**Background**

Small cabinet shops make frame-and-panel doors with arched tops. They cut the arch on a router table or shaper, and holding a loose panel by hand near a large cutter is dangerous and spoils work. They need a hand-fed router template jig: a sled that carries the panel past the cutter while a bearing follows a pattern.

**Goals**

- Take panels 150 to 300 mm wide and 16 to 22 mm thick.
- Supply one pattern, for panels 254 to 279 mm wide, with an arch rise of 44.5 mm. Patterns for other widths must interchange by hand.
- Guide the bearing for at least 60 mm beyond each side of the panel.
- Keep the panel's sides square to the feed within 0.25°.
- Grip and release the panel by hand: at least 150 N at each holding point, for no more than 60 N of effort.
- Keep the feed handles at least 80 mm behind the cutter's nearest reach.

**Constraints**

- Customers' cutters carry their bearing above the cutting edge. Bearings measure up to 50 mm across, and the cut reaches up to 41 mm behind the guided line. The guiding edge must start 1 to 6 mm above the panel.
- The sled runs on a flat table. Nothing may stand below its underside.
- Length is at most 680 mm with a 300 mm panel fitted. Mass is at most 5 kg without the panel.
- Each holding point must bear a 900 N reaction without yielding. Handles and pattern must bear 400 N from a hand or a snatching cutter.
- The jig works in unheated workshops, among chips and fine dust, in changing humidity.
- Volume is 1,000 a year. The aim is a factory cost of 150 dollars, with tooling spread over three years.
- Every part must stay replaceable for ten years without depending on one supplier's catalogue range.

# The design

**What the cutter and the hand demand**

1. **Three loads size the jig.** They are 900 N up at a holding point, 400 N on a handle, and 400 N on the pattern, possibly at its very end. Humidity and the 5 kg limit settle the base.

2. **The pattern goes above the panel.** A pattern below would suit a bearing under the cutter, but these bearings sit on top. The panel therefore lies on a flat base, projects over its front edge, and passes under a raised template.

**A base that stays flat and light**

3. **The base is phenolic laminate, 603 x 197 x 12.7 mm.** Plywood or MDF could cup in changing humidity, and a cupped base rocks on the table. Aluminium of this shape, about 1.4 litres, weighs 3.7 kg against 1.9 kg and would take the jig to about 6.2 kg.

4. **All recesses open downward**, so a router cuts the base in one set-up. Recesses 8 mm deep hold the fence nuts 1.65 mm above the table and leave 4.7 mm of laminate to clamp. Their 11.6 mm width stops the nuts turning, so one spanner from above is enough. A 4.8 mm groove does the same for the template bolts.

**Fences for any width, and square**

5. **Two fences slide on slots.** Rows of holes at 12.7 mm pitch would leave up to 12.7 mm of slack across a panel. The slots let the gap run from 126 to 515 mm.

6. **Both fences are one 6063-T6 extrusion, 76.2 x 19.05 x 171.5 mm.** T-slots above and below let the same piece, turned over, serve either side. The slots also carry clamps and handles without further machining.

7. **A squaring track crosses under each fence's rear end.** The two fence bolts run in separate slots, so alone they would let the fence swing. The 149 mm track bears on the base's rear edge. It is also extruded, and sits 3.2 mm clear of the table.

**Holding the panel in one stroke**

8. **Toggle clamps hold the panel.** A screw with 1.41 mm pitch needs seven turns to clear 10 mm; a toggle lifts its arm 90° in one stroke. Catalogue clamps are the real alternative, but they tie spares to one range. I draw my own and accept the tooling.

9. **The linkage has pivots 32, 16, 21.8 and 14 mm apart.** Shut, the middle pivot lies 1.04 mm past centre (21.8 x 14 x sin 7° / 35.7), so the panel's reaction keeps the clamp shut.

10. **Loads are worked at the longest reach, 67.4 mm.** The moment is 900 x 67.4 = 60.7 N·m. Over a 14.3 mm lever it puts 4.2 kN through the links, and about 4.7 kN on the front rivet. That is 84 MPa in its two shear planes of 27.9 mm².

11. **The clamp plates are S355 in a cold-forming grade.**
   - Arm: two 2.66 mm legs, 13.5 mm deep. At the bar's root, 900 x 43.9 / 162 mm³ = 244 MPa.
   - Base: two 3.42 mm halves. Each screw pulls 1.58 kN, and 1,580 x 11.8 / 78 mm³ = 239 MPa, averaged over the foot's length.
   - Handle: two 3.42 mm plates welded to a paddle. With 400 N at 50 mm along the grip, the neck sees 226 MPa. Further in, 20 mm from the load, the tapered plates and the paddle together see 400 x 20 / 23.2 mm³ = 345 MPa.

12. **Processes follow the bends.** Base and arm have short joggles and a fold, so they are stamped in dies. The handle's joggle is drawn out to 17° so that laser-cut blanks can be bent on a brake, which saves a tool. Links are laser cut. Pivot holes are reamed to 6 mm for 5.96 mm ground shanks, because slack there is multiplied at the tip.

13. **A 5/16-18 spindle with a rubber tip sets thickness.** Two nuts pinch flanged washers on the arm and fix both height and reach.

14. **An abrasive facing under the panel resists a snatch.** Only friction at the tips and base stops the panel sliding lengthwise. On bare laminate, even at 0.5 above and below, two tips at 180 N hold 2 x 180 x (0.5 + 0.5) = 360 N, less than a 400 N snatch. With 0.5 at the tips, the facing has to give 400 / 360 - 0.5 = 0.61. It is a self-adhesive sheet, 120 x 185 x 0.5 mm, and clears the fences by 3 mm at their closest. When it clogs or wears, it is peeled off and replaced.

**A template that clears panel, cutter and base**

15. **The template is 18 mm birch plywood, 432 mm long.** It reaches 76 mm past a 279 mm panel. Its shoulders stand 55 mm ahead of the base, so a 41 mm cut misses the base by 14 mm. The hollow radius of 63.5 mm lets a 50 mm bearing follow it.

16. **Loose spacers set its height.** Fixed posts would serve only 5 mm of the 6 mm thickness range. Three 6.35 mm spacers and a 1.6 mm washer put the underside 20.65 mm above the base. Spare spacers raise it in 3.2 mm steps.

17. **Two 3 in bolts and wing knobs clamp it.** A 400 N push at the template's end puts 467 N on one bolt. On the stack for 22 mm stock that asks 467 x 32.8 / 9.5 = 1.6 kN of clamping.

**Hands at the back**

18. **Round knobs stand in the outer T-slots, 156 mm behind the base's front edge.** A 400 N push along the slot, at the rim 38.5 mm above the fence, tips the spacer about its last contact with the slot's lips, 6.83 mm from the bolt's axis. It pulls the bolt with 400 x 38.5 / 6.83 = 2.25 kN. On 15.7 mm² of slot lip that is about 143 MPa, which 6063-T6 bears.

**Making**

- Routed: base, template.
- Extruded, sawn, drilled and anodised: fences, tracks.
- Stamped: clamp bases, arms. Laser cut: links, handle plates, paddles, flanged washers. All are zinc plated.
- Headed and ground: rivets.
- Moulded on steel: TPE grips, chloroprene tips.
- Moulded round brass inserts: thumb nuts and wing knobs in glass-filled nylon, round knobs in phenolic.
- Bought: inch bolts, screws, nuts, washers, spacers, inserts, wave washers and abrasive sheet.

**Assembly**

1. Weld, ream and plate the handles; mould on the grips. Fit the spindles to the arms.
2. Grease and rivet the clamps, with a wave washer at each front pivot to hold the arm open.
3. Screw each track to its fence against a try square.
4. Stick the facing to the base and bolt on the fences; add clamps, then round knobs.
5. Push the template bolts up; add spacers, washers, template and wing knobs.

**Check against the brief**

- Panel width: met, 126 to 515 mm for 150 to 300.
- Panel thickness: met, 12.7 to 25.4 mm for 16 to 22. Above 19 mm the reach must stay at 56 mm or more, or the spindle's tail touches the open grip.
- Pattern: met, 44.5 mm rise; it interchanges by hand. Only this one template is supplied.
- Guidance beyond the panel: met, 76 mm at the widest panel, over 60.
- Guiding edge above panel: met, 1.0 to 4.2 mm with the right stack, within 1 to 6.
- Bearing and cutter reach: met, 63.5 mm hollow radius and 14 mm to the base.
- Squareness: to be tested. It depends on the try square at assembly, and play in the 6.8 mm bolt holes lets the template skew by 0.9 / 324, or 0.16° of the 0.25°. Those holes need a closer fit.
- Grip force: to be tested. I estimate 180 N for 45 N of effort with greased pivots; dry pivots need much more, so a greasing interval must be set.
- 900 N reaction: to be tested. The arm sees 244 MPa and the clamp's foot 239 MPa on average, against 355, but the foot's peak beside the screw and the rubber tips are unproven. The fence bolts' 1.76 kN also bends the fence's 4.05 mm web: 1,760 x 19 / 469 mm³ = 71 MPa on average. Both peaks have to be worked out before release.
- 400 N on handles: to be tested. The steel in the clamp's grip sees 345 MPa against 355, and the round knobs rely on hand tightening. Thin sheet can use up that 3%, so the paddle must be thickened; the torque that gives the knobs 2.25 kN is still to be calculated.
- 400 N on the template: to be tested. It relies on hand-tightened knobs and nylon washers; whether nylon keeps the 1.6 kN needs a creep sum.
- Handle distance: met, 97 mm with the knob slid forward to the clamp, 87 mm against 80 with the clamp also at the fence's end, 146 mm as set.
- Underside: met; the lowest hardware is 0.8 mm above the table.
- Length: met, 603 mm of 680.
- Mass: met, about 4.4 kg of 5: base 1.9, fences 0.8, template 0.6, the rest 1.1.
- Humidity and dust: to be tested. Laminate, plating and anodising serve them, but fine dust clogs the facing and lowers its grip. The plywood template still has to be sealed.
- Ten-year spares: to be tested. Our own drawings and standard hardware serve it, but the oval nuts and moulding inserts still need a second source.
- Cost: not costed. Parts, labour and tooling over 3,000 jigs must be summed against 150 dollars. One fence section, one-sided routing and laser-cut handles serve it.

**Trade-offs I accept**

- Our own clamps and knobs may take a large share of the cost; at this volume, bought ones could be as sensible.
- Each clamp stands on only two screws, both in one slot.
- The facing can scratch the panel's underside as it slides in under the template, so that side may need sanding afterwards.
- The spacers are loose and can be lost, and on the normal stack the template bolts stand 11 mm out of the wing knobs.

One risk I don't accept: the facing's grip is unproven, and a panel that slides is drawn into the cutter. I won't release the jig until a panel clamped with no more than 60 N on each grip is proven to hold against a 400 N pull toward the cutter. A panel 300 mm wide and 16 mm thick has to pass too: the tips press it outside the facing, and if it bends 0.5 mm there, part of the load lands on bare laminate.

design.py (build123d, millimetres) builds the pieces and their assembly, and ends with product, the parts list, where each made piece names the folder of its shop programs. Its other words: bodies: what moves as one, the first standing still; joins: how the copies of a body hold; joints: a tree, each at 0 in the pose drawn; stops: copies that meet at the end of a range; loops: pins that close a linkage; order: each copy with the way it comes from, and how far; show: about six seconds of the product at work; beside: lies by the product; yearly: how many are made in a year; spec: the ratings, loads, sizes and flows of such a product; tolerances: datums, sizes and fits that matter, by piece.

FILE: design.py
"""Arched door panel routing jig: a sled with two fences, two toggle clamps and a template."""

from math import acos, asin, cos, degrees, radians, sqrt, tan

from build123d import *


INCH = 25.4
SIDES = (1, -1)  # right, left
ON_FLOOR = (Align.CENTER, Align.CENTER, Align.MIN)
HANGING = (Align.CENTER, Align.CENTER, Align.MAX)
UPWARD = (Align.CENTER, Align.MIN)

# Hardware: 1/4-20 UNC with 7/16 in heads; the spindles are 5/16-18 UNC
BOLT_D, BOLT_PITCH, BOLT_AF, BOLT_HEAD = INCH / 4, INCH / 20, 7 / 16 * INCH, 4
SPINDLE_D, SPINDLE_PITCH, SPINDLE_AF, SPINDLE_HEAD = 5 / 16 * INCH, INCH / 18, INCH / 2, 5.2
FENCE_BOLT_L, HANDLE_BOLT_L = 1.25 * INCH, INCH
SPINDLE_L = 2.25 * INCH  # a short tail leaves room for a finger on the open grip
TEMPLATE_BOLT_L = 3 * INCH  # one length for all stacks up to 1-1/2 in, so it stands out of the knob on the lowest
CLAMP_SCREW_L, TRACK_SCREW_L, SCREW_HEAD_D, PAN_H, HEAD_ANGLE = 3 / 8 * INCH, 5 / 8 * INCH, 12, 4.3, 82
BOLT_HOLE, COUNTERSINK_D, SPINDLE_NUT_H = 6.8, 12.9, 6.7
WASHER_D, WASHER_HOLE, WASHER_T, WIDE_WASHER_D, WIDE_WASHER_T = 5 / 8 * INCH, 7.1, 1.6, INCH, 1.6
SPACER_D, SPACER_H, THIN_SPACER_H, SPACER_COUNT = 3 / 4 * INCH, INCH / 4, INCH / 8, 3
KIT_SPACERS, SPARE_Y, SPARE_PITCH = 8, -50, 22  # eight of each height; those not fitted lie loose on the table
HANDLE_SPACER_D, HANDLE_SPACER_H = 5 / 8 * INCH, 5 / 8 * INCH
OVAL_W, OVAL_L, OVAL_H, STEP_D, STEP_H = 11, 19, INCH / 4, 7, 2
INSERT_D, WING_INSERT_L, KNOB_INSERT_L, KNOB_THREAD_L, THUMB_INSERT_D = 10.5, 16, INCH, 16, 11.5

# Base; y = 0 is its front edge
BASE_L, BASE_W, BASE_T = 23.75 * INCH, 7.75 * INCH, INCH / 2
ROW_Y, ROW_PITCH, ROW_OUT = 0.75 * INCH, INCH / 2, BASE_L / 2 - INCH
ROW_COUNT = 16
ROW_IN = ROW_OUT - (ROW_COUNT - 1) * ROW_PITCH
SLOT_W, SLOT_OUT = 7, ROW_OUT
SLOT_IN = 3.25 * INCH
RECESS_W, RECESS_RUN = 11.6, 6  # keeps nuts and bolt heads from turning
RECESS_DEPTH, GROOVE_DEPTH = 8, 4.8  # for the oval nuts, for the template bolts
FACING_W, FACING_L, FACING_T = 120, 185, 0.5  # abrasive, under the panel; clear of the fences at their closest

# Fence and squaring track; the fence's T-slots take 1/4 in hexagon bolts
FENCE_L, FENCE_W, FENCE_H, T_PITCH = 6.75 * INCH, 3 * INCH, 0.75 * INCH, 0.75 * INCH
T_MOUTH, T_WIDTH, T_LIP, T_DEPTH, PROFILE_R = 7.3, 11.6, 2.4, 7.5, 0.4
FENCE_HOLES = (0.75 * INCH, FENCE_L - 1.5 * INCH)
TRACK_L, TRACK_W = 5.875 * INCH, 0.75 * INCH
TRACK_H, TRACK_LIP, TRACK_DEPTH = 3 / 8 * INCH, 1.8, 4.9
PANEL_W, PANEL_L, PANEL_T, PANEL_OUT, PANEL_PLAY = 257, 396, 5 / 8 * INCH, 105, 0.2
FENCE_X, FENCE_Y = PANEL_W / 2 + PANEL_PLAY + FENCE_W / 2, BASE_W + TRACK_W - FENCE_L
FENCE_TOP = BASE_T + FENCE_H
SLOT_YS = [FENCE_Y + y for y in FENCE_HOLES]

# Template, about the line of its two bolts
TEMPLATE_L, TEMPLATE_T, TEMPLATE_BACK, TEMPLATE_FRONT = 17 * INCH, 18, 25, 74
ARCH_RISE, CROWN_R, SHOULDER_R = 1.75 * INCH, 4.5 * INCH, 2.5 * INCH
TEMPLATE_BOLT_X = ROW_IN + 6 * ROW_PITCH
TEMPLATE_Z = BASE_T + SPACER_COUNT * SPACER_H + WIDE_WASHER_T

# Toggle clamp, drawn open. A: arm on base, B: handle on arm, C: link on handle, D: link on base
THIN, THIN_R = 2.66, 3  # sheet and bend radius of the inner layer: arm and links
THICK, THICK_R = 3.42, 3.5  # of the outer layer: base and handle
AD, AB, BC, CD = 32, 16, 21.8, 14
EYE_R, WAIST_R, CORNER_R = 6.75, 9, 3
OVER_CENTRE = 7  # degrees between handle and link when shut, which puts C 1 mm past centre
PIVOT_HOLE, RIVET_D, TENON_D = 6, 5.96, 5  # reamed holes and ground shanks, greased at assembly
RIVET_HEAD_D, RIVET_HEAD_H = 9, 2
WAVE_D, WAVE_HOLE, WAVE_T, PLAY = 12, 6.4, 0.5, 0.35  # DIN 137 M6, pressed into both sides' play at A
CHEEK = THIN + PLAY  # inner face of the outer layer, from the middle plane
RIVET_GRIP = 2 * (CHEEK + THICK)
CLAMP_Y, PIVOT_H = 76, 27
FOOT_L, FOOT_W, FOOT_PITCH, FOOT_HOLE = 40, 21.5, T_PITCH, 13.5
BAR_L, BAR_H, BAR_GAP, BAR_BLEND = 74, 2 * EYE_R, 8.7, 6
BAR_ROOT, ARM_KNEE, REACH = 23.5, 9, 64  # heights above A; REACH is the spindle's
PEG_AT, PEG_D, PEG_H = 45, 4, 1.3  # half-sheared pegs stop the spindle short of the fence and the open grip
BASE_JOGGLE = (-9, CHEEK, 0, -28)  # first corner, from, to, angle
ARM_JOGGLE = (28.5, 0, BAR_GAP / 2, 40)
HANDLE_JOGGLE = (29.5, CHEEK, 0, 17)  # drawn out to clear the brake's die
HANDLE_KNEE = (29, 18.5)  # flat plates need a deeper neck and grip than a pressed handle
GRIP_SLOPE, GRIP_START, GRIP_LIFT = 11, 44, 4
TANG = [(0, 4.6), (14, 3.3), (36, THIN / 2)]  # place and half height
PADDLE_FROM, PADDLE_TO, PADDLE_W, WELD_GAP = 14, 53, 15.5, 0.2  # the steel inside the grip
GRIP_SECTIONS = [(0, 11, 12.2), (6, 14, 11), (14, 18, 9.4), (28, 19, 7.2),
                 (42, 19.6, 6), (49, 18, 5.8), (53, 12.6, 5.2), (55, 5, 3)]  # place, width, height

# Spindle
FLANGED_T, FLANGED_R, FLANGED_D = 1.21, 0.65, 18
FLANGED_GAP, FLANGE_L, FLANGE_H = BAR_GAP + 2 * THIN + 0.9, 12, 4.8
TIP_L, TIP_FRONT_D, TIP_BACK_D, TIP_R = 16, 15, 19.5, 1.5
TIP_PAD, TIP_SQUEEZE = 7, 1.7  # rubber under the head; when shut it takes up 1.1, and the pivots' play 0.6
TIP_OUT = FENCE_H + PIVOT_H + AB - FACING_T - PANEL_T + TIP_SQUEEZE  # both spindles stand set for the panel
THUMB_D, THUMB_H, KNURL_D, KNURL_H = 16, 11, 18, 5
FLUTE_COUNT, FLUTE_R, FLUTE_DEPTH = 24, 0.8, 0.5

# Knobs
DRAFT = 1
KNOB_D, KNOB_H, KNOB_Y = 48, 1.5 * INCH, 156
KNOB_HEAD_H, KNOB_RIM_R, KNOB_NECK_D = 31, 12, 16
KNOB_CORE_D, KNOB_CORE_H, KNOB_CORE_R = 30, 28, 2.5
HUB_D, HUB_MOUTH = 19, 8
WING_SPAN, WING_T, WING_BLEND, WING_CURVE_R, WING_EDGE_R = 68, 7, 26, 6, 1.2
WING_UNDER = [(12, 4), (22, 12.5), (36, 15)]  # side view: radius, height
WING_OVER = [(7, 17), (18, 24.5), (36, 28)]
WING_SKIN, WING_CORE = 2.6, [(10, 2.8), (17, 1.4), (30, 1.1)]  # the wings are cored from below


def corner_angle(a, b, opposite):
    return degrees(acos((a * a + b * b - opposite * opposite) / (2 * a * b)))


# The linkage, open and shut
HANDLE_OPEN = corner_angle(BC, AD - AB, CD)
LINK_OPEN = 180 - corner_angle(CD, AD - AB, BC)
BD_SHUT = sqrt(BC**2 + CD**2 + 2 * BC * CD * cos(radians(OVER_CENTRE)))
ARM_SWING = corner_angle(AB, AD, BD_SHUT)
HANDLE_SWING = HANDLE_OPEN + corner_angle(AD, BD_SHUT, AB) + corner_angle(BC, BD_SHUT, CD)
PIVOT_A, PIVOT_B, PIVOT_D = Vector(-AD / 2, 0), Vector(AB - AD / 2, 0), Vector(AD / 2, 0)
PIVOT_C = PIVOT_B + Vector(BC, 0).rotate(Axis.Z, HANDLE_OPEN)
GRIP_PLACE, FLAT = Rot(0, 0, GRIP_SLOPE) * Pos(GRIP_START, GRIP_LIFT), Rot(-90, 0, 0)


def sunk(wide, narrow):
    """How deep a countersink runs between two diameters."""
    return (wide - narrow) / 2 / tan(radians(HEAD_ANGLE / 2))


def t_slot(lip, depth):
    with BuildSketch() as slot:
        Rectangle(T_MOUTH, lip, align=UPWARD)
        with Locations((0, lip)):
            Rectangle(T_WIDTH, depth - lip, align=UPWARD)
    return slot.sketch


def fence_section():
    with BuildSketch() as section:
        Rectangle(FENCE_W, FENCE_H)
        with PolarLocations(0, 2):
            with Locations(*[(i * T_PITCH, -FENCE_H / 2) for i in (-1, 0, 1)], Pos(FENCE_W / 2, 0) * Rot(0, 0, 90)):
                add(t_slot(T_LIP, T_DEPTH), mode=Mode.SUBTRACT)
        fillet(section.vertices(), PROFILE_R)
    return section.sketch


def track_section():
    with BuildSketch() as section:
        Rectangle(TRACK_W, TRACK_H, align=UPWARD)
        with Locations((0, TRACK_H)):
            add(t_slot(TRACK_LIP, TRACK_DEPTH), rotation=180, mode=Mode.SUBTRACT)
        fillet(section.vertices(), PROFILE_R)
    return section.sketch


def make_base():
    with BuildPart() as base:
        Box(BASE_L, BASE_W, BASE_T, align=(Align.CENTER, Align.MIN, Align.MIN))
        with BuildSketch():
            for s in SIDES:
                for y in SLOT_YS:
                    with Locations((s * (SLOT_IN + SLOT_OUT) / 2, y)):
                        SlotCenterToCenter(SLOT_OUT - SLOT_IN, SLOT_W)
                with Locations(*[(s * (ROW_IN + i * ROW_PITCH), ROW_Y) for i in range(ROW_COUNT)]):
                    Circle(BOLT_HOLE / 2)
        extrude(amount=BASE_T, mode=Mode.SUBTRACT)
        for ys, inner, outer, depth in (SLOT_YS, SLOT_IN, SLOT_OUT, RECESS_DEPTH), ([ROW_Y], ROW_IN, ROW_OUT, GROOVE_DEPTH):
            with BuildSketch(), Locations(*[(s * (inner + outer) / 2, y) for s in SIDES for y in ys]):
                SlotCenterToCenter(outer - inner + 2 * RECESS_RUN, RECESS_W)
            extrude(amount=depth, mode=Mode.SUBTRACT)
    return base.part


def make_fence():  # turned over, the same piece serves the other side
    with BuildPart() as fence:
        with BuildSketch(Plane.XZ):
            add(fence_section())
        extrude(amount=-FENCE_L)
        with Locations(*[(-T_PITCH, y) for y in FENCE_HOLES]):
            Hole(BOLT_HOLE / 2)
    return fence.part


def make_squaring_track():
    with BuildPart() as track:
        with BuildSketch(Plane.YZ):
            add(track_section())
        extrude(amount=TRACK_L / 2, both=True)
        with Locations(Rot(180, 0, 0)), GridLocations(2 * T_PITCH, 0, 2, 1):
            CounterSinkHole(BOLT_HOLE / 2, COUNTERSINK_D / 2, counter_sink_angle=HEAD_ANGLE)
    return track.part


def template_outline():
    turn = degrees(acos(1 - ARCH_RISE / (CROWN_R + SHOULDER_R)))
    with BuildSketch() as outline:
        with BuildLine():
            crown = JernArc((0, -TEMPLATE_FRONT - ARCH_RISE), (1, 0), CROWN_R, turn)
            shoulder = JernArc(crown @ 1, crown % 1, SHOULDER_R, -turn)
            Polyline(shoulder @ 1, (TEMPLATE_L / 2, -TEMPLATE_FRONT), (TEMPLATE_L / 2, TEMPLATE_BACK), (0, TEMPLATE_BACK))
            mirror(about=Plane.YZ)
        make_face()
    return outline.sketch


def make_template():
    with BuildPart() as template:
        extrude(template_outline(), TEMPLATE_T, dir=(0, 0, 1))
        with GridLocations(2 * TEMPLATE_BOLT_X, 0, 2, 1):
            Hole(BOLT_HOLE / 2)
    return template.part


def joggle_line(start, joggle, end, sheet):
    """Corners of the middle line of a plate that steps sideways."""
    at, first, second, angle = joggle
    run = abs(second - first) / tan(radians(angle))
    return [(x, z + sheet / 2) for x, z in [(start, first), (at, first), (at + run, second), (end, second)]]


def clamp_base_outline(depth=PIVOT_H):  # the saddle between the ears stops the open handle's eye
    flank = degrees(asin(2 * EYE_R / AB))
    with BuildSketch() as outline:
        with BuildLine():
            saddle = JernArc((0, -EYE_R), (1, 0), EYE_R, flank)
            slope = Line(saddle @ 1, PIVOT_D - saddle @ 1)
            ear = JernArc(slope @ 1, slope % 1, EYE_R, -flank - 180 + degrees(asin((FOOT_L - AD) / 2 / EYE_R)))
            Polyline(ear @ 1, (FOOT_L / 2, -depth), (0, -depth))
            mirror(about=Plane.YZ)
        make_face()
        fillet(outline.vertices().filter_by(lambda v: abs(v.X) > AD / 2 and v.Y > -EYE_R), CORNER_R)
    return outline.sketch


def make_clamp_base():  # one half; two stand back to back, and their ears straddle arm and links
    with BuildPart() as half:
        with BuildSketch(Plane.YZ):
            with BuildLine():
                heel = THICK / 2 - PIVOT_H
                FilletPolyline(*joggle_line(EYE_R, BASE_JOGGLE, heel, THICK), (heel, FOOT_W), radius=THICK_R + THICK / 2)
            trace(line_width=THICK)
        extrude(amount=AD, both=True)
        extrude(clamp_base_outline(), FOOT_W, dir=(0, 0, 1), mode=Mode.INTERSECT)
        fillet(half.edges().filter_by(Axis.Y).group_by(Axis.Z)[-1], CORNER_R)
        with Locations(PIVOT_A, PIVOT_D):
            Hole(PIVOT_HOLE / 2)
        with Locations(*[Pos(s * FOOT_PITCH / 2, THICK - PIVOT_H, FOOT_HOLE) * Rot(-90, 0, 0) for s in SIDES]):
            Hole(BOLT_HOLE / 2, THICK)
    return half.part


def arm_outline(length=BAR_L):
    near, far = AB - BAR_H / 2, AB + BAR_H / 2
    with BuildSketch() as outline:
        Polygon((-EYE_R, 0), (far, 0), (far, length), (near, length), (near, BAR_ROOT), (-EYE_R, ARM_KNEE), align=None)
        SlotCenterPoint((AB / 2, 0), (AB, 0), 2 * EYE_R)
        fillet(outline.vertices().filter_by_position(Axis.Y, ARM_KNEE, BAR_ROOT), BAR_BLEND)
    return outline.sketch


def make_arm():  # about A; one strip, folded at the nose, whose legs lie together at the pivots
    with BuildPart() as arm:
        with BuildSketch(Plane.YZ):
            with BuildLine():
                nose = BAR_L - THIN / 2
                FilletPolyline(*joggle_line(-EYE_R, ARM_JOGGLE, nose, THIN), (nose, 0), radius=THIN_R + THIN / 2)
            trace(line_width=THIN)
        extrude(amount=AD, both=True)
        extrude(arm_outline(), BAR_H, dir=(0, 0, 1), mode=Mode.INTERSECT)
        with Locations((0, 0), (AB, 0)):
            Hole(PIVOT_HOLE / 2)
        with Locations((AB, PEG_AT, BAR_GAP / 2)):
            Cylinder(PEG_D / 2, PEG_H, align=HANGING)
        with Locations((AB, PEG_AT, BAR_GAP / 2 + THIN)):
            Hole(PEG_D / 2, PEG_H)
        mirror(about=Plane.XY)
    return arm.part


def handle_outline():
    shut = Vector(BC, 0) + Vector(CD, 0).rotate(Axis.Z, OVER_CENTRE)  # where D lies: the neck lands on its ears and eyes
    knee, seat = Vector(HANDLE_KNEE), shut.Y + EYE_R
    back = knee.normalized().rotate(Axis.Z, degrees(acos(EYE_R / knee.length))) * EYE_R
    waist = (BC / 2, -sqrt((EYE_R + WAIST_R)**2 - (BC / 2)**2))
    tang = [(GRIP_PLACE * Pos(x, s * y)).position for s in (-1, 1) for x, y in TANG[::-s]]
    with BuildSketch() as outline:
        Polygon((0, 0), waist, (BC, 0), (BC + EYE_R, 0), (BC + EYE_R, seat), (shut.X + CORNER_R, seat), *tang, knee, back, align=None)
        with Locations((0, 0), (BC, 0)):
            Circle(EYE_R)
        with Locations(waist):
            Circle(WAIST_R, mode=Mode.SUBTRACT)
        fillet(outline.vertices().sort_by_distance((BC + EYE_R, seat))[0], CORNER_R)
        fillet(outline.vertices().sort_by_distance(knee)[0], 2 * EYE_R)
    return outline.sketch


def make_near_handle():  # about B, with C on the x axis
    with BuildPart() as handle:
        with BuildSketch(Plane.XZ):
            with BuildLine():
                FilletPolyline(joggle_line(-EYE_R, HANDLE_JOGGLE, GRIP_START + PADDLE_TO, THICK), radius=THICK_R + THICK / 2)
            trace(line_width=THICK)
        extrude(amount=AD, both=True)
        extrude(handle_outline(), CHEEK + THICK, dir=(0, 0, 1), mode=Mode.INTERSECT)
        with Locations((0, 0), (BC, 0)):
            Hole(PIVOT_HOLE / 2)
    return handle.part


def make_far_handle():
    return mirror(make_near_handle(), Plane.XY)


def paddle_outline(gap=WELD_GAP):
    with BuildSketch() as outline:
        with Locations((PADDLE_FROM, 0)):
            SlotOverall(2 * (PADDLE_TO - PADDLE_FROM), PADDLE_W)
        split(bisect_by=Plane.YZ.offset(PADDLE_FROM))
        fillet(outline.vertices().group_by(Axis.X)[0], CORNER_R)
        Rectangle(2 * TANG[-1][0], 2 * THICK + gap, mode=Mode.SUBTRACT)
    return outline.sketch


def make_paddle(gap=WELD_GAP):  # about the grip's mouth; its slot takes both tangs
    with BuildPart() as paddle:
        extrude(paddle_outline(gap), THIN / 2, both=True)
    return paddle.part


def link_outline():
    with BuildSketch() as outline:
        SlotCenterPoint((CD / 2, 0), (CD, 0), 2 * EYE_R)
    return outline.sketch


def make_link():  # about D
    with BuildPart() as link:
        extrude(link_outline(), THIN)
        with Locations((0, 0), (CD, 0)):
            Hole(PIVOT_HOLE / 2)
    return link.part


def make_pivot_rivet():  # as set: a tenon is spun over on to the shank's shoulder, so the shank neither swells nor pinches the plates
    with BuildPart() as rivet:
        with BuildSketch(Plane.XZ):
            with BuildLine():
                head = TangentArc((0, RIVET_GRIP / 2 + RIVET_HEAD_H), (RIVET_HEAD_D / 2, RIVET_GRIP / 2), tangent=(1, 0))
                Polyline(head @ 1, (RIVET_D / 2, RIVET_GRIP / 2), (RIVET_D / 2, 0), (0, 0), head @ 0)
            make_face()
        revolve(axis=Axis.Z)
        mirror(about=Plane.XY)
    return rivet.part


def flanged_outline(width):
    with BuildSketch() as outline:
        Circle(FLANGED_D / 2)
        RectangleRounded(width, FLANGE_L, FLANGED_R)
    return outline.sketch


def make_flanged_washer():  # bears on z = 0; its flanges straddle the bar and keep it from turning with the nut
    with BuildPart() as washer:
        with BuildSketch(Plane.XZ):
            with BuildLine():
                x, top, rim = (FLANGED_GAP + FLANGED_T) / 2, FLANGED_T / 2, FLANGED_T - FLANGE_H
                FilletPolyline((-x, rim), (-x, top), (x, top), (x, rim), radius=FLANGED_R + FLANGED_T / 2)
            trace(line_width=FLANGED_T)
        extrude(amount=FLANGED_D, both=True)
        extrude(flanged_outline(2 * FLANGED_D), FLANGE_H, both=True, mode=Mode.INTERSECT)
        fillet(washer.edges().filter_by(Axis.X).group_by(Axis.Z)[0], FLANGED_R)
        Hole(BAR_GAP / 2)
    return washer.part


def handle_steel():
    """The handle with its seams welded shut, about the grip's mouth."""
    return [make_paddle(gap=0), *[(GRIP_PLACE * FLAT).inverse() * plate for plate in (make_near_handle(), make_far_handle())]]


def make_grip():
    steel = handle_steel()
    with BuildPart() as grip:
        for x, width, height in GRIP_SECTIONS:
            with BuildSketch(Plane.YZ.offset(x)):
                RectangleRounded(width, height, 0.38 * min(width, height))
        loft()
        add(steel, mode=Mode.SUBTRACT)
    return grip.part


def make_tip():  # moulded over the spindle's head
    with BuildPart() as tip:
        with Locations((0, 0, SPINDLE_HEAD + TIP_PAD)):
            Cone(TIP_BACK_D / 2, TIP_FRONT_D / 2, TIP_L, align=HANGING)
        fillet(tip.edges().filter_by(GeomType.CIRCLE), TIP_R)
        add(make_spindle(), mode=Mode.SUBTRACT)
    return tip.part


def make_thumb_nut():
    with BuildPart() as nut:
        with BuildSketch(Plane.XY.offset(THUMB_H - KNURL_H)) as knurl:
            Circle(KNURL_D / 2)
            with PolarLocations(KNURL_D / 2 + FLUTE_R - FLUTE_DEPTH, FLUTE_COUNT, 180 / FLUTE_COUNT):
                Circle(FLUTE_R, mode=Mode.SUBTRACT)
        extrude(amount=KNURL_H, taper=DRAFT)
        with BuildSketch(Plane.XY.offset(THUMB_H - KNURL_H)):
            Circle(THUMB_D / 2)
        extrude(amount=KNURL_H - THUMB_H, taper=DRAFT)
        Hole(THUMB_INSERT_D / 2)
    return nut.part

def make_round_knob():
    across, up = KNOB_D / 2 - KNOB_RIM_R, KNOB_HEAD_H / 2 - KNOB_RIM_R
    crown_r = KNOB_RIM_R + (across**2 + up**2) / (2 * up)
    turn = degrees(asin(across / (crown_r - KNOB_RIM_R)))
    with BuildPart() as knob:
        with BuildSketch(Plane.XZ) as section:
            with BuildLine():
                crown = JernArc((0, KNOB_H), (1, 0), crown_r, -turn)
                rim = JernArc(crown @ 1, crown % 1, KNOB_RIM_R, 2 * turn - 180)
                under = JernArc(rim @ 1, rim % 1, crown_r, -turn)
                Line(under @ 1, crown @ 0)
            make_face()
            lean = KNOB_CORE_H * tan(radians(DRAFT))
            Polygon((0, 0), (KNOB_CORE_D / 2, 0), (KNOB_CORE_D / 2 - lean, KNOB_CORE_H), (0, KNOB_CORE_H), align=None, mode=Mode.SUBTRACT)
            Polygon((0, 0), (KNOB_NECK_D / 2, 0), (KNOB_NECK_D / 2 + lean, KNOB_CORE_H), (0, KNOB_CORE_H), align=None)
            fillet(section.vertices().filter_by_position(Axis.Y, KNOB_CORE_H - 0.1, KNOB_CORE_H + 0.1), KNOB_CORE_R)
        revolve(axis=Axis.Z)
        Cylinder(INSERT_D / 2, KNOB_INSERT_L, align=ON_FLOOR, mode=Mode.SUBTRACT)
    return knob.part

def below_wing(line, drop=0):
    """All that lies under one of the wing's side lines."""
    with BuildPart() as part:
        with BuildSketch(Plane.XZ):
            with BuildLine():
                points = [(-x, z - drop) for x, z in line[::-1]] + [(x, z - drop) for x, z in line]
                FilletPolyline(points, radius=WING_CURVE_R)
                Polyline(points[-1], (line[-1][0], -WING_SPAN), (-line[-1][0], -WING_SPAN), points[0])
            make_face()
        extrude(amount=WING_SPAN, both=True)
    return part.part


def make_wing_knob():
    with BuildPart() as core:
        with BuildSketch():
            Polygon(*[(x, -y) for x, y in WING_CORE], *WING_CORE[::-1], align=None)
            mirror(about=Plane.YZ)
        extrude(amount=WING_OVER[-1][1], dir=(0, 0, 1), taper=DRAFT / 2)
        add(below_wing(WING_OVER, WING_SKIN), mode=Mode.INTERSECT)
    with BuildPart() as knob:
        foot = Plane.XY.offset(WING_UNDER[0][1])
        with BuildSketch(foot) as plan:
            SlotOverall(WING_SPAN, WING_T)
            Circle(HUB_D / 2)
            fillet(plan.vertices().filter_by_position(Axis.X, -HUB_D / 2, HUB_D / 2), WING_BLEND)
        extrude(amount=WING_OVER[-1][1], taper=DRAFT)
        add(below_wing(WING_OVER), mode=Mode.INTERSECT)
        upper = [e for e in knob.edges() if min(v.Z for v in e.vertices()) > WING_OVER[0][1] - 0.1]
        fillet([e for e in upper if abs(e.center().Y) > 0.1], WING_EDGE_R)
        add(below_wing(WING_UNDER), mode=Mode.SUBTRACT)
        with BuildSketch(foot):
            Circle(HUB_D / 2)
        extrude(amount=-WING_UNDER[0][1], taper=DRAFT)
        add(core.part, mode=Mode.SUBTRACT)
        Cylinder(INSERT_D / 2, WING_INSERT_L, align=ON_FLOOR, mode=Mode.SUBTRACT)
        Hole(HUB_MOUTH / 2)
    return knob.part


def make_panel():  # the work
    with BuildPart() as panel:
        Box(PANEL_W, PANEL_L, PANEL_T, align=(Align.CENTER, Align.MIN, Align.MIN))
    return panel.part


# Bought parts
def make_facing():
    with BuildPart() as facing:
        Box(FACING_W, FACING_L, FACING_T, align=ON_FLOOR)
    return facing.part


def ring(outer, inner, height, depth=None):
    with BuildPart() as part:
        Cylinder(outer / 2, height, align=ON_FLOOR)
        Cylinder(inner / 2, depth or height, align=ON_FLOOR, mode=Mode.SUBTRACT)
    return part.part


def hexagon(af, height):
    with BuildPart() as part:
        Cylinder(0.58 * af, height, align=ON_FLOOR)
        chamfer(part.edges().filter_by(GeomType.CIRCLE), 0.08 * af)
        with BuildSketch():
            RegularPolygon(af / 2, 6, major_radius=False)
        extrude(amount=height, mode=Mode.INTERSECT)
    return part.part


def hex_bolt(length, d=BOLT_D, af=BOLT_AF, head=BOLT_HEAD):
    with BuildPart() as bolt:
        Cylinder(d / 2, length, align=HANGING)
        chamfer(bolt.edges().sort_by(Axis.Z)[0], 0.6)
        add(hexagon(af, head))
    return bolt.part


def make_spindle():
    return hex_bolt(SPINDLE_L, SPINDLE_D, SPINDLE_AF, SPINDLE_HEAD)


def make_spindle_nut():
    with BuildPart() as nut:
        add(hexagon(SPINDLE_AF, SPINDLE_NUT_H))
        Hole(SPINDLE_D / 2)
    return nut.part


def cross_screw(length, countersunk):
    with BuildPart() as screw:
        if countersunk:
            Cone(BOLT_D / 2, SCREW_HEAD_D / 2, sunk(SCREW_HEAD_D, BOLT_D), align=HANGING)
        else:
            Cylinder(SCREW_HEAD_D / 2, PAN_H, align=ON_FLOOR)
            fillet(screw.edges().sort_by(Axis.Z)[-1], 2.5)
        Cylinder(BOLT_D / 2, length, align=HANGING)
        with Locations((0, 0, 0 if countersunk else PAN_H)), PolarLocations(0, 2, angular_range=180):
            Box(6.4, 1.4, 2.6, align=HANGING, mode=Mode.SUBTRACT)
    return screw.part


def oval_nut(step=0):
    with BuildPart() as nut:
        with BuildSketch():
            SlotOverall(OVAL_L, OVAL_W)
        extrude(amount=step - OVAL_H)
        if step:
            Cylinder(STEP_D / 2, step, align=ON_FLOOR)
        Hole(BOLT_D / 2)
    return nut.part


# Places. Each side is set out as the right one, and x is mirrored
def on_fence(s, x, y, z):
    return Pos(s * (FENCE_X + x), y, z)


def clamp(s):
    """Midway between A and D: x outward, y up, z along the pivots. The inner foot holes are screwed to the middle slot; the outer ones are spare."""
    return on_fence(s, FOOT_PITCH / 2, CLAMP_Y, FENCE_TOP + PIVOT_H) * Rot(0, 0, 90 - 90 * s) * Rot(90, 0, 0)


def pivot(s, at, z=-PLAY):
    """The wave washer presses the arm against the far ear, and the handle goes with it."""
    return clamp(s) * Pos(at) * Pos(0, 0, z)


def handle(s):
    return pivot(s, PIVOT_B) * Rot(0, 0, HANDLE_OPEN)


def spindle(s):
    """The middle of the bar, with z toward the tip."""
    return pivot(s, PIVOT_B) * Pos(0, REACH) * Rot(0, -90, 0)


FLIP, TURN = Rot(180, 0, 0), Rot(0, 0, 90)
TRACK_Y, NUT_SEAT = BASE_W + TRACK_W / 2, BAR_H / 2 + FLANGED_T
HEAD_SEAT = Pos(0, 0, TIP_OUT - TIP_PAD - SPINDLE_HEAD)
FENCE_BOLTS = [on_fence(s, -T_PITCH, y, 0) for s in SIDES for y in SLOT_YS]
TRACK_SCREWS = [on_fence(s, i * T_PITCH, TRACK_Y, BASE_T) for s in SIDES for i in SIDES]
CLAMP_SCREWS = [on_fence(s, 0, CLAMP_Y + i * FOOT_HOLE, FENCE_TOP) for s in SIDES for i in SIDES]
HANDLES = [on_fence(s, T_PITCH, KNOB_Y, FENCE_TOP) for s in SIDES]
POSTS = [Pos(s * TEMPLATE_BOLT_X, ROW_Y) for s in SIDES]
SPARES = [Pos((i - (KIT_SPACERS - 1) / 2) * SPARE_PITCH, SPARE_Y) for i in range(KIT_SPACERS)]
WINGS = [post * Pos(0, 0, TEMPLATE_Z + TEMPLATE_T + WIDE_WASHER_T) * TURN for post in POSTS]

if __name__ == "__main__":
    fence, track, clamp_base, link = make_fence(), make_squaring_track(), make_clamp_base(), make_link()
    arm, near_handle, far_handle, paddle = make_arm(), make_near_handle(), make_far_handle(), make_paddle()
    rivet, flanged_washer, spacer = make_pivot_rivet(), make_flanged_washer(), ring(SPACER_D, BOLT_HOLE, SPACER_H)
    grip, tip, thumb_nut, round_knob, wing_knob = make_grip(), make_tip(), make_thumb_nut(), make_round_knob(), make_wing_knob()
    stepped_nut = oval_nut(STEP_H)
    assembly = Compound(children=[
        Pos(0, 0, 0) * make_base(),  # Base-1
        Pos(0, BASE_W / 2, BASE_T) * make_facing(),  # Facing-1
        *[on_fence(s, 0, FENCE_Y, BASE_T + FENCE_H / 2) * Rot(0, 90 - 90 * s, 0) * fence for s in SIDES],  # Fence
        *[on_fence(s, 0, TRACK_Y, BASE_T - TRACK_H) * track for s in SIDES],  # Squaring track
        *[at * Pos(0, 0, sunk(COUNTERSINK_D, SCREW_HEAD_D) - TRACK_H) * FLIP * cross_screw(TRACK_SCREW_L, True) for at in TRACK_SCREWS],  # Track screw
        *[at * Pos(0, 0, T_LIP) * TURN * FLIP * stepped_nut for at in TRACK_SCREWS],  # Stepped nut
        *[at * Pos(0, 0, -T_LIP) * TURN * stepped_nut for at in CLAMP_SCREWS],  # Stepped nut
        *[at * Pos(0, 0, FENCE_TOP + WASHER_T) * hex_bolt(FENCE_BOLT_L) for at in FENCE_BOLTS],  # Fence bolt
        *[at * Pos(0, 0, FENCE_TOP) * ring(WASHER_D, WASHER_HOLE, WASHER_T) for at in FENCE_BOLTS],  # Fence washer
        *[at * Pos(0, 0, RECESS_DEPTH) * oval_nut() for at in FENCE_BOLTS],  # Oval nut
        *[at * Pos(0, 0, THICK) * cross_screw(CLAMP_SCREW_L, False) for at in CLAMP_SCREWS],  # Clamp screw
        *[clamp(s) * Rot(0, a, 0) * clamp_base for s in SIDES for a in (0, 180)],  # Clamp base
        *[pivot(s, PIVOT_A) * arm for s in SIDES],  # Arm
        *[pivot(s, PIVOT_A, CHEEK - WAVE_T) * ring(WAVE_D, WAVE_HOLE, WAVE_T) for s in SIDES],  # Wave washer
        *[handle(s) * near_handle for s in SIDES],  # Near handle
        *[handle(s) * far_handle for s in SIDES],  # Far handle
        *[handle(s) * GRIP_PLACE * FLAT * paddle for s in SIDES],  # Paddle
        *[pivot(s, PIVOT_D, z - PLAY / 2) * Rot(0, 0, LINK_OPEN) * link for s in SIDES for z in (0, -THIN)],  # Link
        *[at * rivet for s in SIDES for at in (pivot(s, PIVOT_A, 0), pivot(s, PIVOT_B), pivot(s, PIVOT_C), pivot(s, PIVOT_D, 0))],  # Pivot rivet
        *[handle(s) * GRIP_PLACE * FLAT * grip for s in SIDES],  # Grip
        *[spindle(s) * HEAD_SEAT * make_spindle() for s in SIDES],  # Spindle
        *[spindle(s) * HEAD_SEAT * tip for s in SIDES],  # Tip
        *[spindle(s) * Pos(0, 0, NUT_SEAT) * make_spindle_nut() for s in SIDES],  # Spindle nut
        *[spindle(s) * Rot(a, 0, 0) * Pos(0, 0, BAR_H / 2) * flanged_washer for s in SIDES for a in (0, 180)],  # Flanged washer
        *[spindle(s) * FLIP * Pos(0, 0, NUT_SEAT) * thumb_nut for s in SIDES],  # Thumb nut
        *[spindle(s) * FLIP * Pos(0, 0, NUT_SEAT) * ring(THUMB_INSERT_D, SPINDLE_D, THUMB_H) for s in SIDES],  # Thumb insert
        *[at * Pos(0, 0, -T_LIP) * TURN * FLIP * hex_bolt(HANDLE_BOLT_L) for at in HANDLES],  # Handle bolt
        *[at * ring(HANDLE_SPACER_D, BOLT_HOLE, HANDLE_SPACER_H) for at in HANDLES],  # Handle spacer
        *[at * Pos(0, 0, HANDLE_SPACER_H) * round_knob for at in HANDLES],  # Round knob
        *[at * Pos(0, 0, HANDLE_SPACER_H) * ring(INSERT_D, BOLT_D, KNOB_INSERT_L, KNOB_THREAD_L) for at in HANDLES],  # Knob insert
        *[at * Pos(0, 0, GROOVE_DEPTH) * FLIP * hex_bolt(TEMPLATE_BOLT_L) for at in POSTS],  # Template bolt
        *[at * Pos(0, 0, BASE_T + i * SPACER_H) * spacer for at in POSTS for i in range(SPACER_COUNT)],  # Template spacer
        *[at * Pos(0, SPARE_PITCH) * spacer for at in SPARES[2 * SPACER_COUNT:]],  # Template spacer
        *[at * ring(SPACER_D, BOLT_HOLE, THIN_SPACER_H) for at in SPARES],  # Thin spacer
        *[at * Pos(0, 0, TEMPLATE_Z + z) * ring(WIDE_WASHER_D, BOLT_HOLE, WIDE_WASHER_T) for at in POSTS for z in (-WIDE_WASHER_T, TEMPLATE_T)],  # Template washer
        Pos(0, ROW_Y, TEMPLATE_Z) * make_template(),  # Template-1
        *[at * wing_knob for at in WINGS],  # Wing knob
        *[at * ring(INSERT_D, BOLT_D, WING_INSERT_L) for at in WINGS],  # Wing insert
        Pos(0, -PANEL_OUT, BASE_T + FACING_T) * make_panel(),  # Panel-1
    ])


def made(name, material, finish, **more):
    return {name: {"folder": name.lower().replace(" ", "_"), "material": material, "finish": finish, **more}}


def bought(name, what, material="steel", finish="zinc steel", **more):
    return {name: {"bought": what, "material": material, "finish": finish, **more}}


def thread(male, start, end, d=BOLT_D, pitch=BOLT_PITCH):
    return [{"male": male, "d": d, "pitch": pitch, "from": [0, 0, start], "to": [0, 0, end]}]


def copies(k, *names, each=1):
    """The copies of these pieces on side k: 0 right, 1 left."""
    return [f"{name}-{k * each + i + 1}" for name in names for i in range(each)]


def put(names, way, travel):
    return {"put": names, "from": way, "travel": travel}


def turned(travel):
    """Degrees that a nut turns to run so far along the spindle."""
    return 360 * travel / SPINDLE_PITCH


def moulded_on(name, insert, k):
    return {"group": f"{name} {k + 1}", "steps": [{"put": copies(k, insert)}, put(copies(k, name), UP, 40)]}


UP, DOWN, REAR, FRONT = [0, 0, 1], [0, 0, -1], [0, 1, 0], [0, -1, 0]
SHUT = ARM_SWING + HANDLE_SWING  # of the handle on the arm; the work holds it shut past centre, and the wave washer holds it open
BOLT_X, SLOT_PLAY = FENCE_X - T_PITCH, (SLOT_W - BOLT_D) / 2
STOCK_RANGE = [INCH / 2 - PANEL_T, INCH - PANEL_T]  # the nuts are its stops, here run back for panels of 1/2 to 1 in
ON_PEGS = PEG_AT + PEG_D / 2 + sqrt((SPINDLE_D / 2)**2 - (BAR_GAP / 2 - PEG_H)**2)
REACH_RANGE = [ON_PEGS - REACH, BAR_L - THIN - SPINDLE_D / 2 - REACH]
NUT_RUN, THUMB_RUN = TIP_OUT - TIP_L - NUT_SEAT - SPINDLE_NUT_H, SPINDLE_L - HEAD_SEAT.position.Z - NUT_SEAT + 1
KNOB_STOP, KNOB_OUT = -48.6, FENCE_Y + FENCE_L + HANDLE_SPACER_D - KNOB_Y  # from the clamp to beyond the slot's end
PANEL_RANGE = [0, PANEL_OUT + BASE_W + TRACK_W + 10]  # nothing stops it at 0: it slides out at the front too
FENCE_RANGE = [SLOT_IN - SLOT_PLAY - BOLT_X, SLOT_OUT + SLOT_PLAY - BOLT_X]
spares = copies(0, "Template spacer", each=KIT_SPACERS)[2 * SPACER_COUNT:] + copies(0, "Thin spacer", each=KIT_SPACERS)

# Slackened, a clamp also slides along its slot. The wing knobs come off, so that the template can be changed, moved to other
# holes, or raised on the spare spacers by 1/8 in steps. These, and the bolts that lock a slide, stand tight here
bodies, joins, stops, loops = {"frame": ["Base-1", "Facing-1"], "panel": ["Panel-1"]}, [["Facing-1", "Base-1", "glue"]], [], []
joints = [{"name": "panel", "type": "slide", "on": "frame", "moves": "panel", "at": [0, 0, BASE_T + FACING_T], "axis": REAR, "range": PANEL_RANGE, "comes_out": True}]
order = [{"put": ["Base-1"]}, put(["Facing-1"], UP, 20)]

for k, (s, side) in enumerate(zip(SIDES, ("right", "left"))):
    fence_, arm_, handle_, link_ = (f"{side} {body}" for body in ("fence", "arm", "handle", "link"))
    reach_, spindle_, nut_, thumb_, knob_ = (f"{side} {body}" for body in ("reach", "spindle", "nut", "thumb nut", "knob"))
    near, far, outward, inward = [0, -s, 0], [0, s, 0], [s, 0, 0], [-s, 0, 0]
    a, b, c, d = (list((clamp(s) * Pos(p)).position) for p in (PIVOT_A, PIVOT_B, PIVOT_C, PIVOT_D))
    e = list(spindle(s).position)
    bases, links, washers = (copies(k, name, each=2) for name in ("Clamp base", "Link", "Flanged washer"))
    arm_copy, wave, near_plate, far_plate, paddle_copy, grip_copy = copies(k, "Arm", "Wave washer", "Near handle", "Far handle", "Paddle", "Grip")
    rivet_a, rivet_b, rivet_c, rivet_d = copies(k, "Pivot rivet", each=4)
    track_nuts, clamp_nuts = copies(k, "Stepped nut", each=2), copies(k + 2, "Stepped nut", each=2)
    bolts, spacers = copies(k, "Fence bolt", each=2), copies(k, "Template spacer", each=SPACER_COUNT)
    bodies |= {
        fence_: copies(k, "Fence", "Squaring track") + bases + [wave, rivet_a, rivet_d] + bolts + track_nuts + clamp_nuts
        + copies(k, "Track screw", "Clamp screw", "Fence washer", "Oval nut", each=2),
        knob_: copies(k, "Handle bolt", "Handle spacer", "Round knob", "Knob insert"),
        arm_: [arm_copy],
        reach_: washers, spindle_: copies(k, "Spindle", "Tip"), nut_: copies(k, "Spindle nut"), thumb_: copies(k, "Thumb nut", "Thumb insert"),
        handle_: [near_plate, far_plate, paddle_copy, grip_copy, rivet_b, rivet_c], link_: links}
    joins += [*[[paddle_copy, plate, "weld"] for plate in (near_plate, far_plate)],  # TIG, along the slot
              *[[grip_copy, steel, "overmould"] for steel in (paddle_copy, near_plate, far_plate)],
              *[[r, bases[1], "stake"] for r in (rivet_a, rivet_d)], *[[r, far_plate, "stake"] for r in (rivet_b, rivet_c)],
              *[copies(k, *pair) + ["overmould"] for pair in
                [("Tip", "Spindle"), ("Thumb nut", "Thumb insert"), ("Round knob", "Knob insert"), ("Wing knob", "Wing insert")]]]
    joints += [
        {"name": fence_, "type": "slide", "on": "frame", "moves": fence_, "at": [s * BOLT_X, SLOT_YS[1], BASE_T], "axis": outward,
         "range": FENCE_RANGE, "after": {"panel": PANEL_RANGE[1]}, "holds_by": [f"Oval nut-{2 * k + 1}", "Base-1"]},
        {"name": arm_, "type": "hinge", "on": fence_, "moves": arm_, "at": a, "axis": near, "holds_by": [wave, arm_copy]},
        {"name": handle_, "type": "hinge", "on": arm_, "moves": handle_, "at": b, "axis": far, "range": [0, SHUT]},
        {"name": link_, "type": "hinge", "on": fence_, "moves": link_, "at": d, "axis": near},
        {"name": reach_, "type": "slide", "on": arm_, "moves": reach_, "at": e, "axis": UP, "range": REACH_RANGE,
         "after": {thumb_: 180}, "holds_by": [f"Thumb insert-{k + 1}", washers[1]]},
        {"name": spindle_, "type": "slide", "on": reach_, "moves": spindle_, "at": e, "axis": outward, "range": STOCK_RANGE,
         "after": {thumb_: turned(-STOCK_RANGE[0]), nut_: turned(STOCK_RANGE[1])}, "holds_by": [f"Thumb insert-{k + 1}", washers[1]]},
        {"name": nut_, "type": "screw", "on": spindle_, "moves": nut_, "at": e, "axis": inward, "pitch": SPINDLE_PITCH,
         "range": [0, turned(NUT_RUN)]},
        {"name": thumb_, "type": "screw", "on": spindle_, "moves": thumb_, "at": e, "axis": outward, "pitch": SPINDLE_PITCH,
         "range": [0, turned(THUMB_RUN)], "after": {handle_: SHUT}, "comes_out": True},
        {"name": knob_, "type": "slide", "on": fence_, "moves": knob_, "at": list(HANDLES[k].position), "axis": REAR,
         "range": [KNOB_STOP + s * PLAY, KNOB_OUT], "holds_by": copies(k, "Handle spacer", "Fence"), "comes_out": True}]
    loops += [{"between": [handle_, link_], "at": c, "axis": near}]
    stops += [{"joint": fence_, "at": end, "between": [bolts[0], "Base-1"]} for end in FENCE_RANGE]
    stops += [{"joint": handle_, "at": 0, "between": [near_plate, bases[0]]},
              {"joint": handle_, "at": SHUT, "between": [far_plate, links[1]]},
              {"joint": nut_, "at": turned(NUT_RUN), "between": copies(k, "Spindle nut", "Tip")},
              {"joint": knob_, "at": KNOB_STOP + s * PLAY, "between": [f"Round knob-{k + 1}", rivet_c]}]
    stops += [{"joint": reach_, "at": end, "between": copies(k, "Spindle", "Arm")} for end in REACH_RANGE]
    stops += [{"joint": spindle_, "at": end, "between": [f"{nut}-{k + 1}", washer]}
              for end, nut, washer in zip(STOCK_RANGE, ("Thumb nut", "Spindle nut"), washers[::-1])]
    grip_way = list((handle(s) * GRIP_PLACE).x_axis.direction)
    order += [
        moulded_on("Tip", "Spindle", k), moulded_on("Thumb nut", "Thumb insert", k),
        moulded_on("Round knob", "Knob insert", k), moulded_on("Wing knob", "Wing insert", k),
        {"group": f"spindle {k + 1}", "steps": [{"put": [f"@Tip {k + 1}"]}, put(copies(k, "Spindle nut"), outward, 45), put(washers[:1], outward, 45)]},
        {"group": f"handle {k + 1}", "steps": [{"put": [near_plate]}, put([far_plate], far, 20), put([paddle_copy], grip_way, 30), put([grip_copy], grip_way, 60)]},
        {"group": f"clamp {k + 1}", "steps": [
            {"put": [arm_copy]}, put([f"@spindle {k + 1}"], inward, 45), put(washers[1:], outward, 30), put([f"@Thumb nut {k + 1}"], outward, 25),
            put([f"@handle {k + 1}"], outward, 50), *[put([name], DOWN, 30) for name in links], put([rivet_b, rivet_c], near, 25),
            put(bases[1:], far, 20), put([wave], near, 20), put(bases[:1], near, 20), put([rivet_a, rivet_d], near, 25)]},
        {"group": f"fence {k + 1}", "steps": [  # the track is set flush with the fence's end and against a try square, then tightened
            {"put": copies(k, "Fence")}, put(track_nuts, REAR, 30), put(copies(k, "Squaring track"), DOWN, 20),
            put(copies(k, "Track screw", each=2), DOWN, 25)]},
        put([f"@fence {k + 1}"], UP, 30), put(copies(k, "Fence washer", each=2), UP, 20), put(copies(k, "Oval nut", each=2), DOWN, 20),
        put(bolts, UP, 45), put(clamp_nuts[:1], FRONT, 60), put(clamp_nuts[1:], FRONT, 40),
        put([f"@clamp {k + 1}"], UP, 30),
        *[{"put": [screw], "path": [[0, 0, 70], [0, 15 * i, 0], [0, 0, 50]]} for screw, i in zip(copies(k, "Clamp screw", each=2), SIDES)],
        put(copies(k, "Handle bolt"), REAR, 80), put(copies(k, "Handle spacer"), UP, 30), put([f"@Round knob {k + 1}"], UP, 20),
        put(copies(k, "Template bolt"), DOWN, 90), *[put([name], UP, 75) for name in spacers + [f"Template washer-{2 * k + 1}"]]]
order += [put(["Template-1"], UP, 55), put(["Template washer-2", "Template washer-4"], UP, 35),
          put(["@Wing knob 1"], UP, 35), put(["@Wing knob 2"], UP, 35), put(spares, UP, 20), put(["Panel-1"], REAR, 340)]


def both(joint, value):
    return {f"right {joint}": value, f"left {joint}": value}


HOLDING_FORCE, HAND_FORCE = 900, 400  # newtons: at the tip of a shut clamp; a hand's full force
CLAMP_STEEL = ("structural steel S355", "zinc steel")  # the cold-forming grade S355MC, which bends to half its thickness
product = {
    "name": "Arched door panel routing jig",
    "yearly": 1000,

    "pieces": {
        **made("Base", "phenolic laminate", "#15170f plastic"),
        **made("Fence", "aluminium 6063-T6", "anodised aluminium"),
        **made("Squaring track", "aluminium 6063-T6", "anodised aluminium"),
        **made("Template", "plywood", "maple"),
        **made("Clamp base", *CLAMP_STEEL), **made("Link", *CLAMP_STEEL),
        **made("Arm", *CLAMP_STEEL), **made("Paddle", *CLAMP_STEEL),
        **made("Near handle", *CLAMP_STEEL), **made("Far handle", *CLAMP_STEEL),
        **made("Pivot rivet", "cold-heading steel C10C", "zinc steel", set=True),
        **made("Flanged washer", "steel DC01", "zinc steel"),
        **made("Grip", "TPE", "#e01018 plastic"),
        **made("Tip", "rubber CR", "black rubber"),
        **made("Thumb nut", "PA6-GF30", "black plastic"),
        **made("Wing knob", "PA6-GF30", "black plastic"),
        **made("Round knob", "bakelite", "black plastic"),
        "Wave washer": {"bought": "DIN137 M6", "finish": "zinc steel"},
        **bought("Fence bolt", "hexagon bolt 1/4-20 x 1-1/4, fully threaded", threads=thread(True, 0, -FENCE_BOLT_L)),
        **bought("Handle bolt", "hexagon bolt 1/4-20 x 1, fully threaded", threads=thread(True, 0, -HANDLE_BOLT_L)),
        **bought("Template bolt", "hexagon bolt 1/4-20 x 3, fully threaded, black", finish="blackened steel", threads=thread(True, 0, -TEMPLATE_BOLT_L)),
        **bought("Spindle", "hexagon tap bolt 5/16-18 x 2-1/4", threads=thread(True, 0, -SPINDLE_L, SPINDLE_D, SPINDLE_PITCH)),
        **bought("Spindle nut", "hexagon nut 5/16-18", threads=thread(False, 0, SPINDLE_NUT_H, SPINDLE_D, SPINDLE_PITCH)),
        **bought("Clamp screw", "pan head screw 1/4-20 x 3/8, cross recess, thread lock patch", threads=thread(True, 0, -CLAMP_SCREW_L)),
        **bought("Track screw", "flat head screw 1/4-20 x 5/8, cross recess, thread lock patch", threads=thread(True, -BOLT_HEAD, -TRACK_SCREW_L)),
        **bought("Oval nut", "oval T-slot nut 1/4-20", threads=thread(False, 0, -OVAL_H)),
        **bought("Stepped nut", "stepped oval T-slot nut 1/4-20", threads=thread(False, STEP_H, STEP_H - OVAL_H)),
        **bought("Fence washer", "flat washer 1/4 x 5/8"),
        **bought("Template washer", "nylon washer 1/4 x 1", "PA6", "black plastic"),
        **bought("Template spacer", "nylon spacer 1/4 x 3/4 x 1/4", "PA6", "white plastic"),
        **bought("Thin spacer", "nylon spacer 1/4 x 3/4 x 1/8", "PA6", "white plastic"),
        **bought("Handle spacer", "aluminium spacer 1/4 x 5/8 x 5/8, black", "aluminium 6061-T6", "black paint"),
        # the inserts are drawn without their knurl
        **bought("Wing insert", "knurled moulding insert 1/4-20, open", "brass", "brass", threads=thread(False, 0, WING_INSERT_L)),
        **bought("Knob insert", "knurled moulding insert 1/4-20, blind", "brass", "brass", threads=thread(False, 0, KNOB_THREAD_L)),
        **bought("Thumb insert", "knurled moulding insert 5/16-18, open", "brass", "brass", threads=thread(False, 0, THUMB_H, SPINDLE_D, SPINDLE_PITCH)),
        **bought("Facing", "self-adhesive abrasive sheet, P120, film-backed, cut to 120 x 185", "PET", "black rubber"),
        **bought("Panel", "door panel blank, the work", "oak", "oak", prop=True),
    },
    "bodies": bodies, "joins": joins, "joints": joints, "loops": loops, "stops": stops, "order": order, "beside": spares,
    "show": [{"move": {**both("fence", 45), "panel": 70}, "seconds": 1}, {"move": {**both("fence", 0), "panel": 0}, "seconds": 1.2},
             {"move": both("handle", SHUT), "seconds": 2}, {"move": both("handle", SHUT), "seconds": 0.8},
             {"move": both("handle", 0), "seconds": 1.2}],
    "tolerances": {"together": [["Clamp base", "Clamp base"], ["Link", "Link"], ["Near handle", "Far handle"]]},
    "spec": {
        "size": [BASE_L, FENCE_Y + FENCE_L - ROW_Y + TEMPLATE_FRONT + ARCH_RISE, None],
        # each tip presses with about 180 N for 45 N on the grip (320 N for 85 N with the spindle set tighter),
        # but only in the arm's last degree: no steady force is named
        "work": [{"drive": f"{side} handle", "by": "hand", "out": f"{side} arm", "travel": 90} for side in ("right", "left")],
        "loads": [{"joint": "right arm", "newton_metres": HOLDING_FORCE * REACH / 1000},
                  {"joint": "right handle", "newtons": HAND_FORCE}, {"on": "Round knob-1", "newtons": HAND_FORCE, "way": FRONT},
                  {"on": "Template-1", "newtons": HAND_FORCE, "way": REAR}]},
}
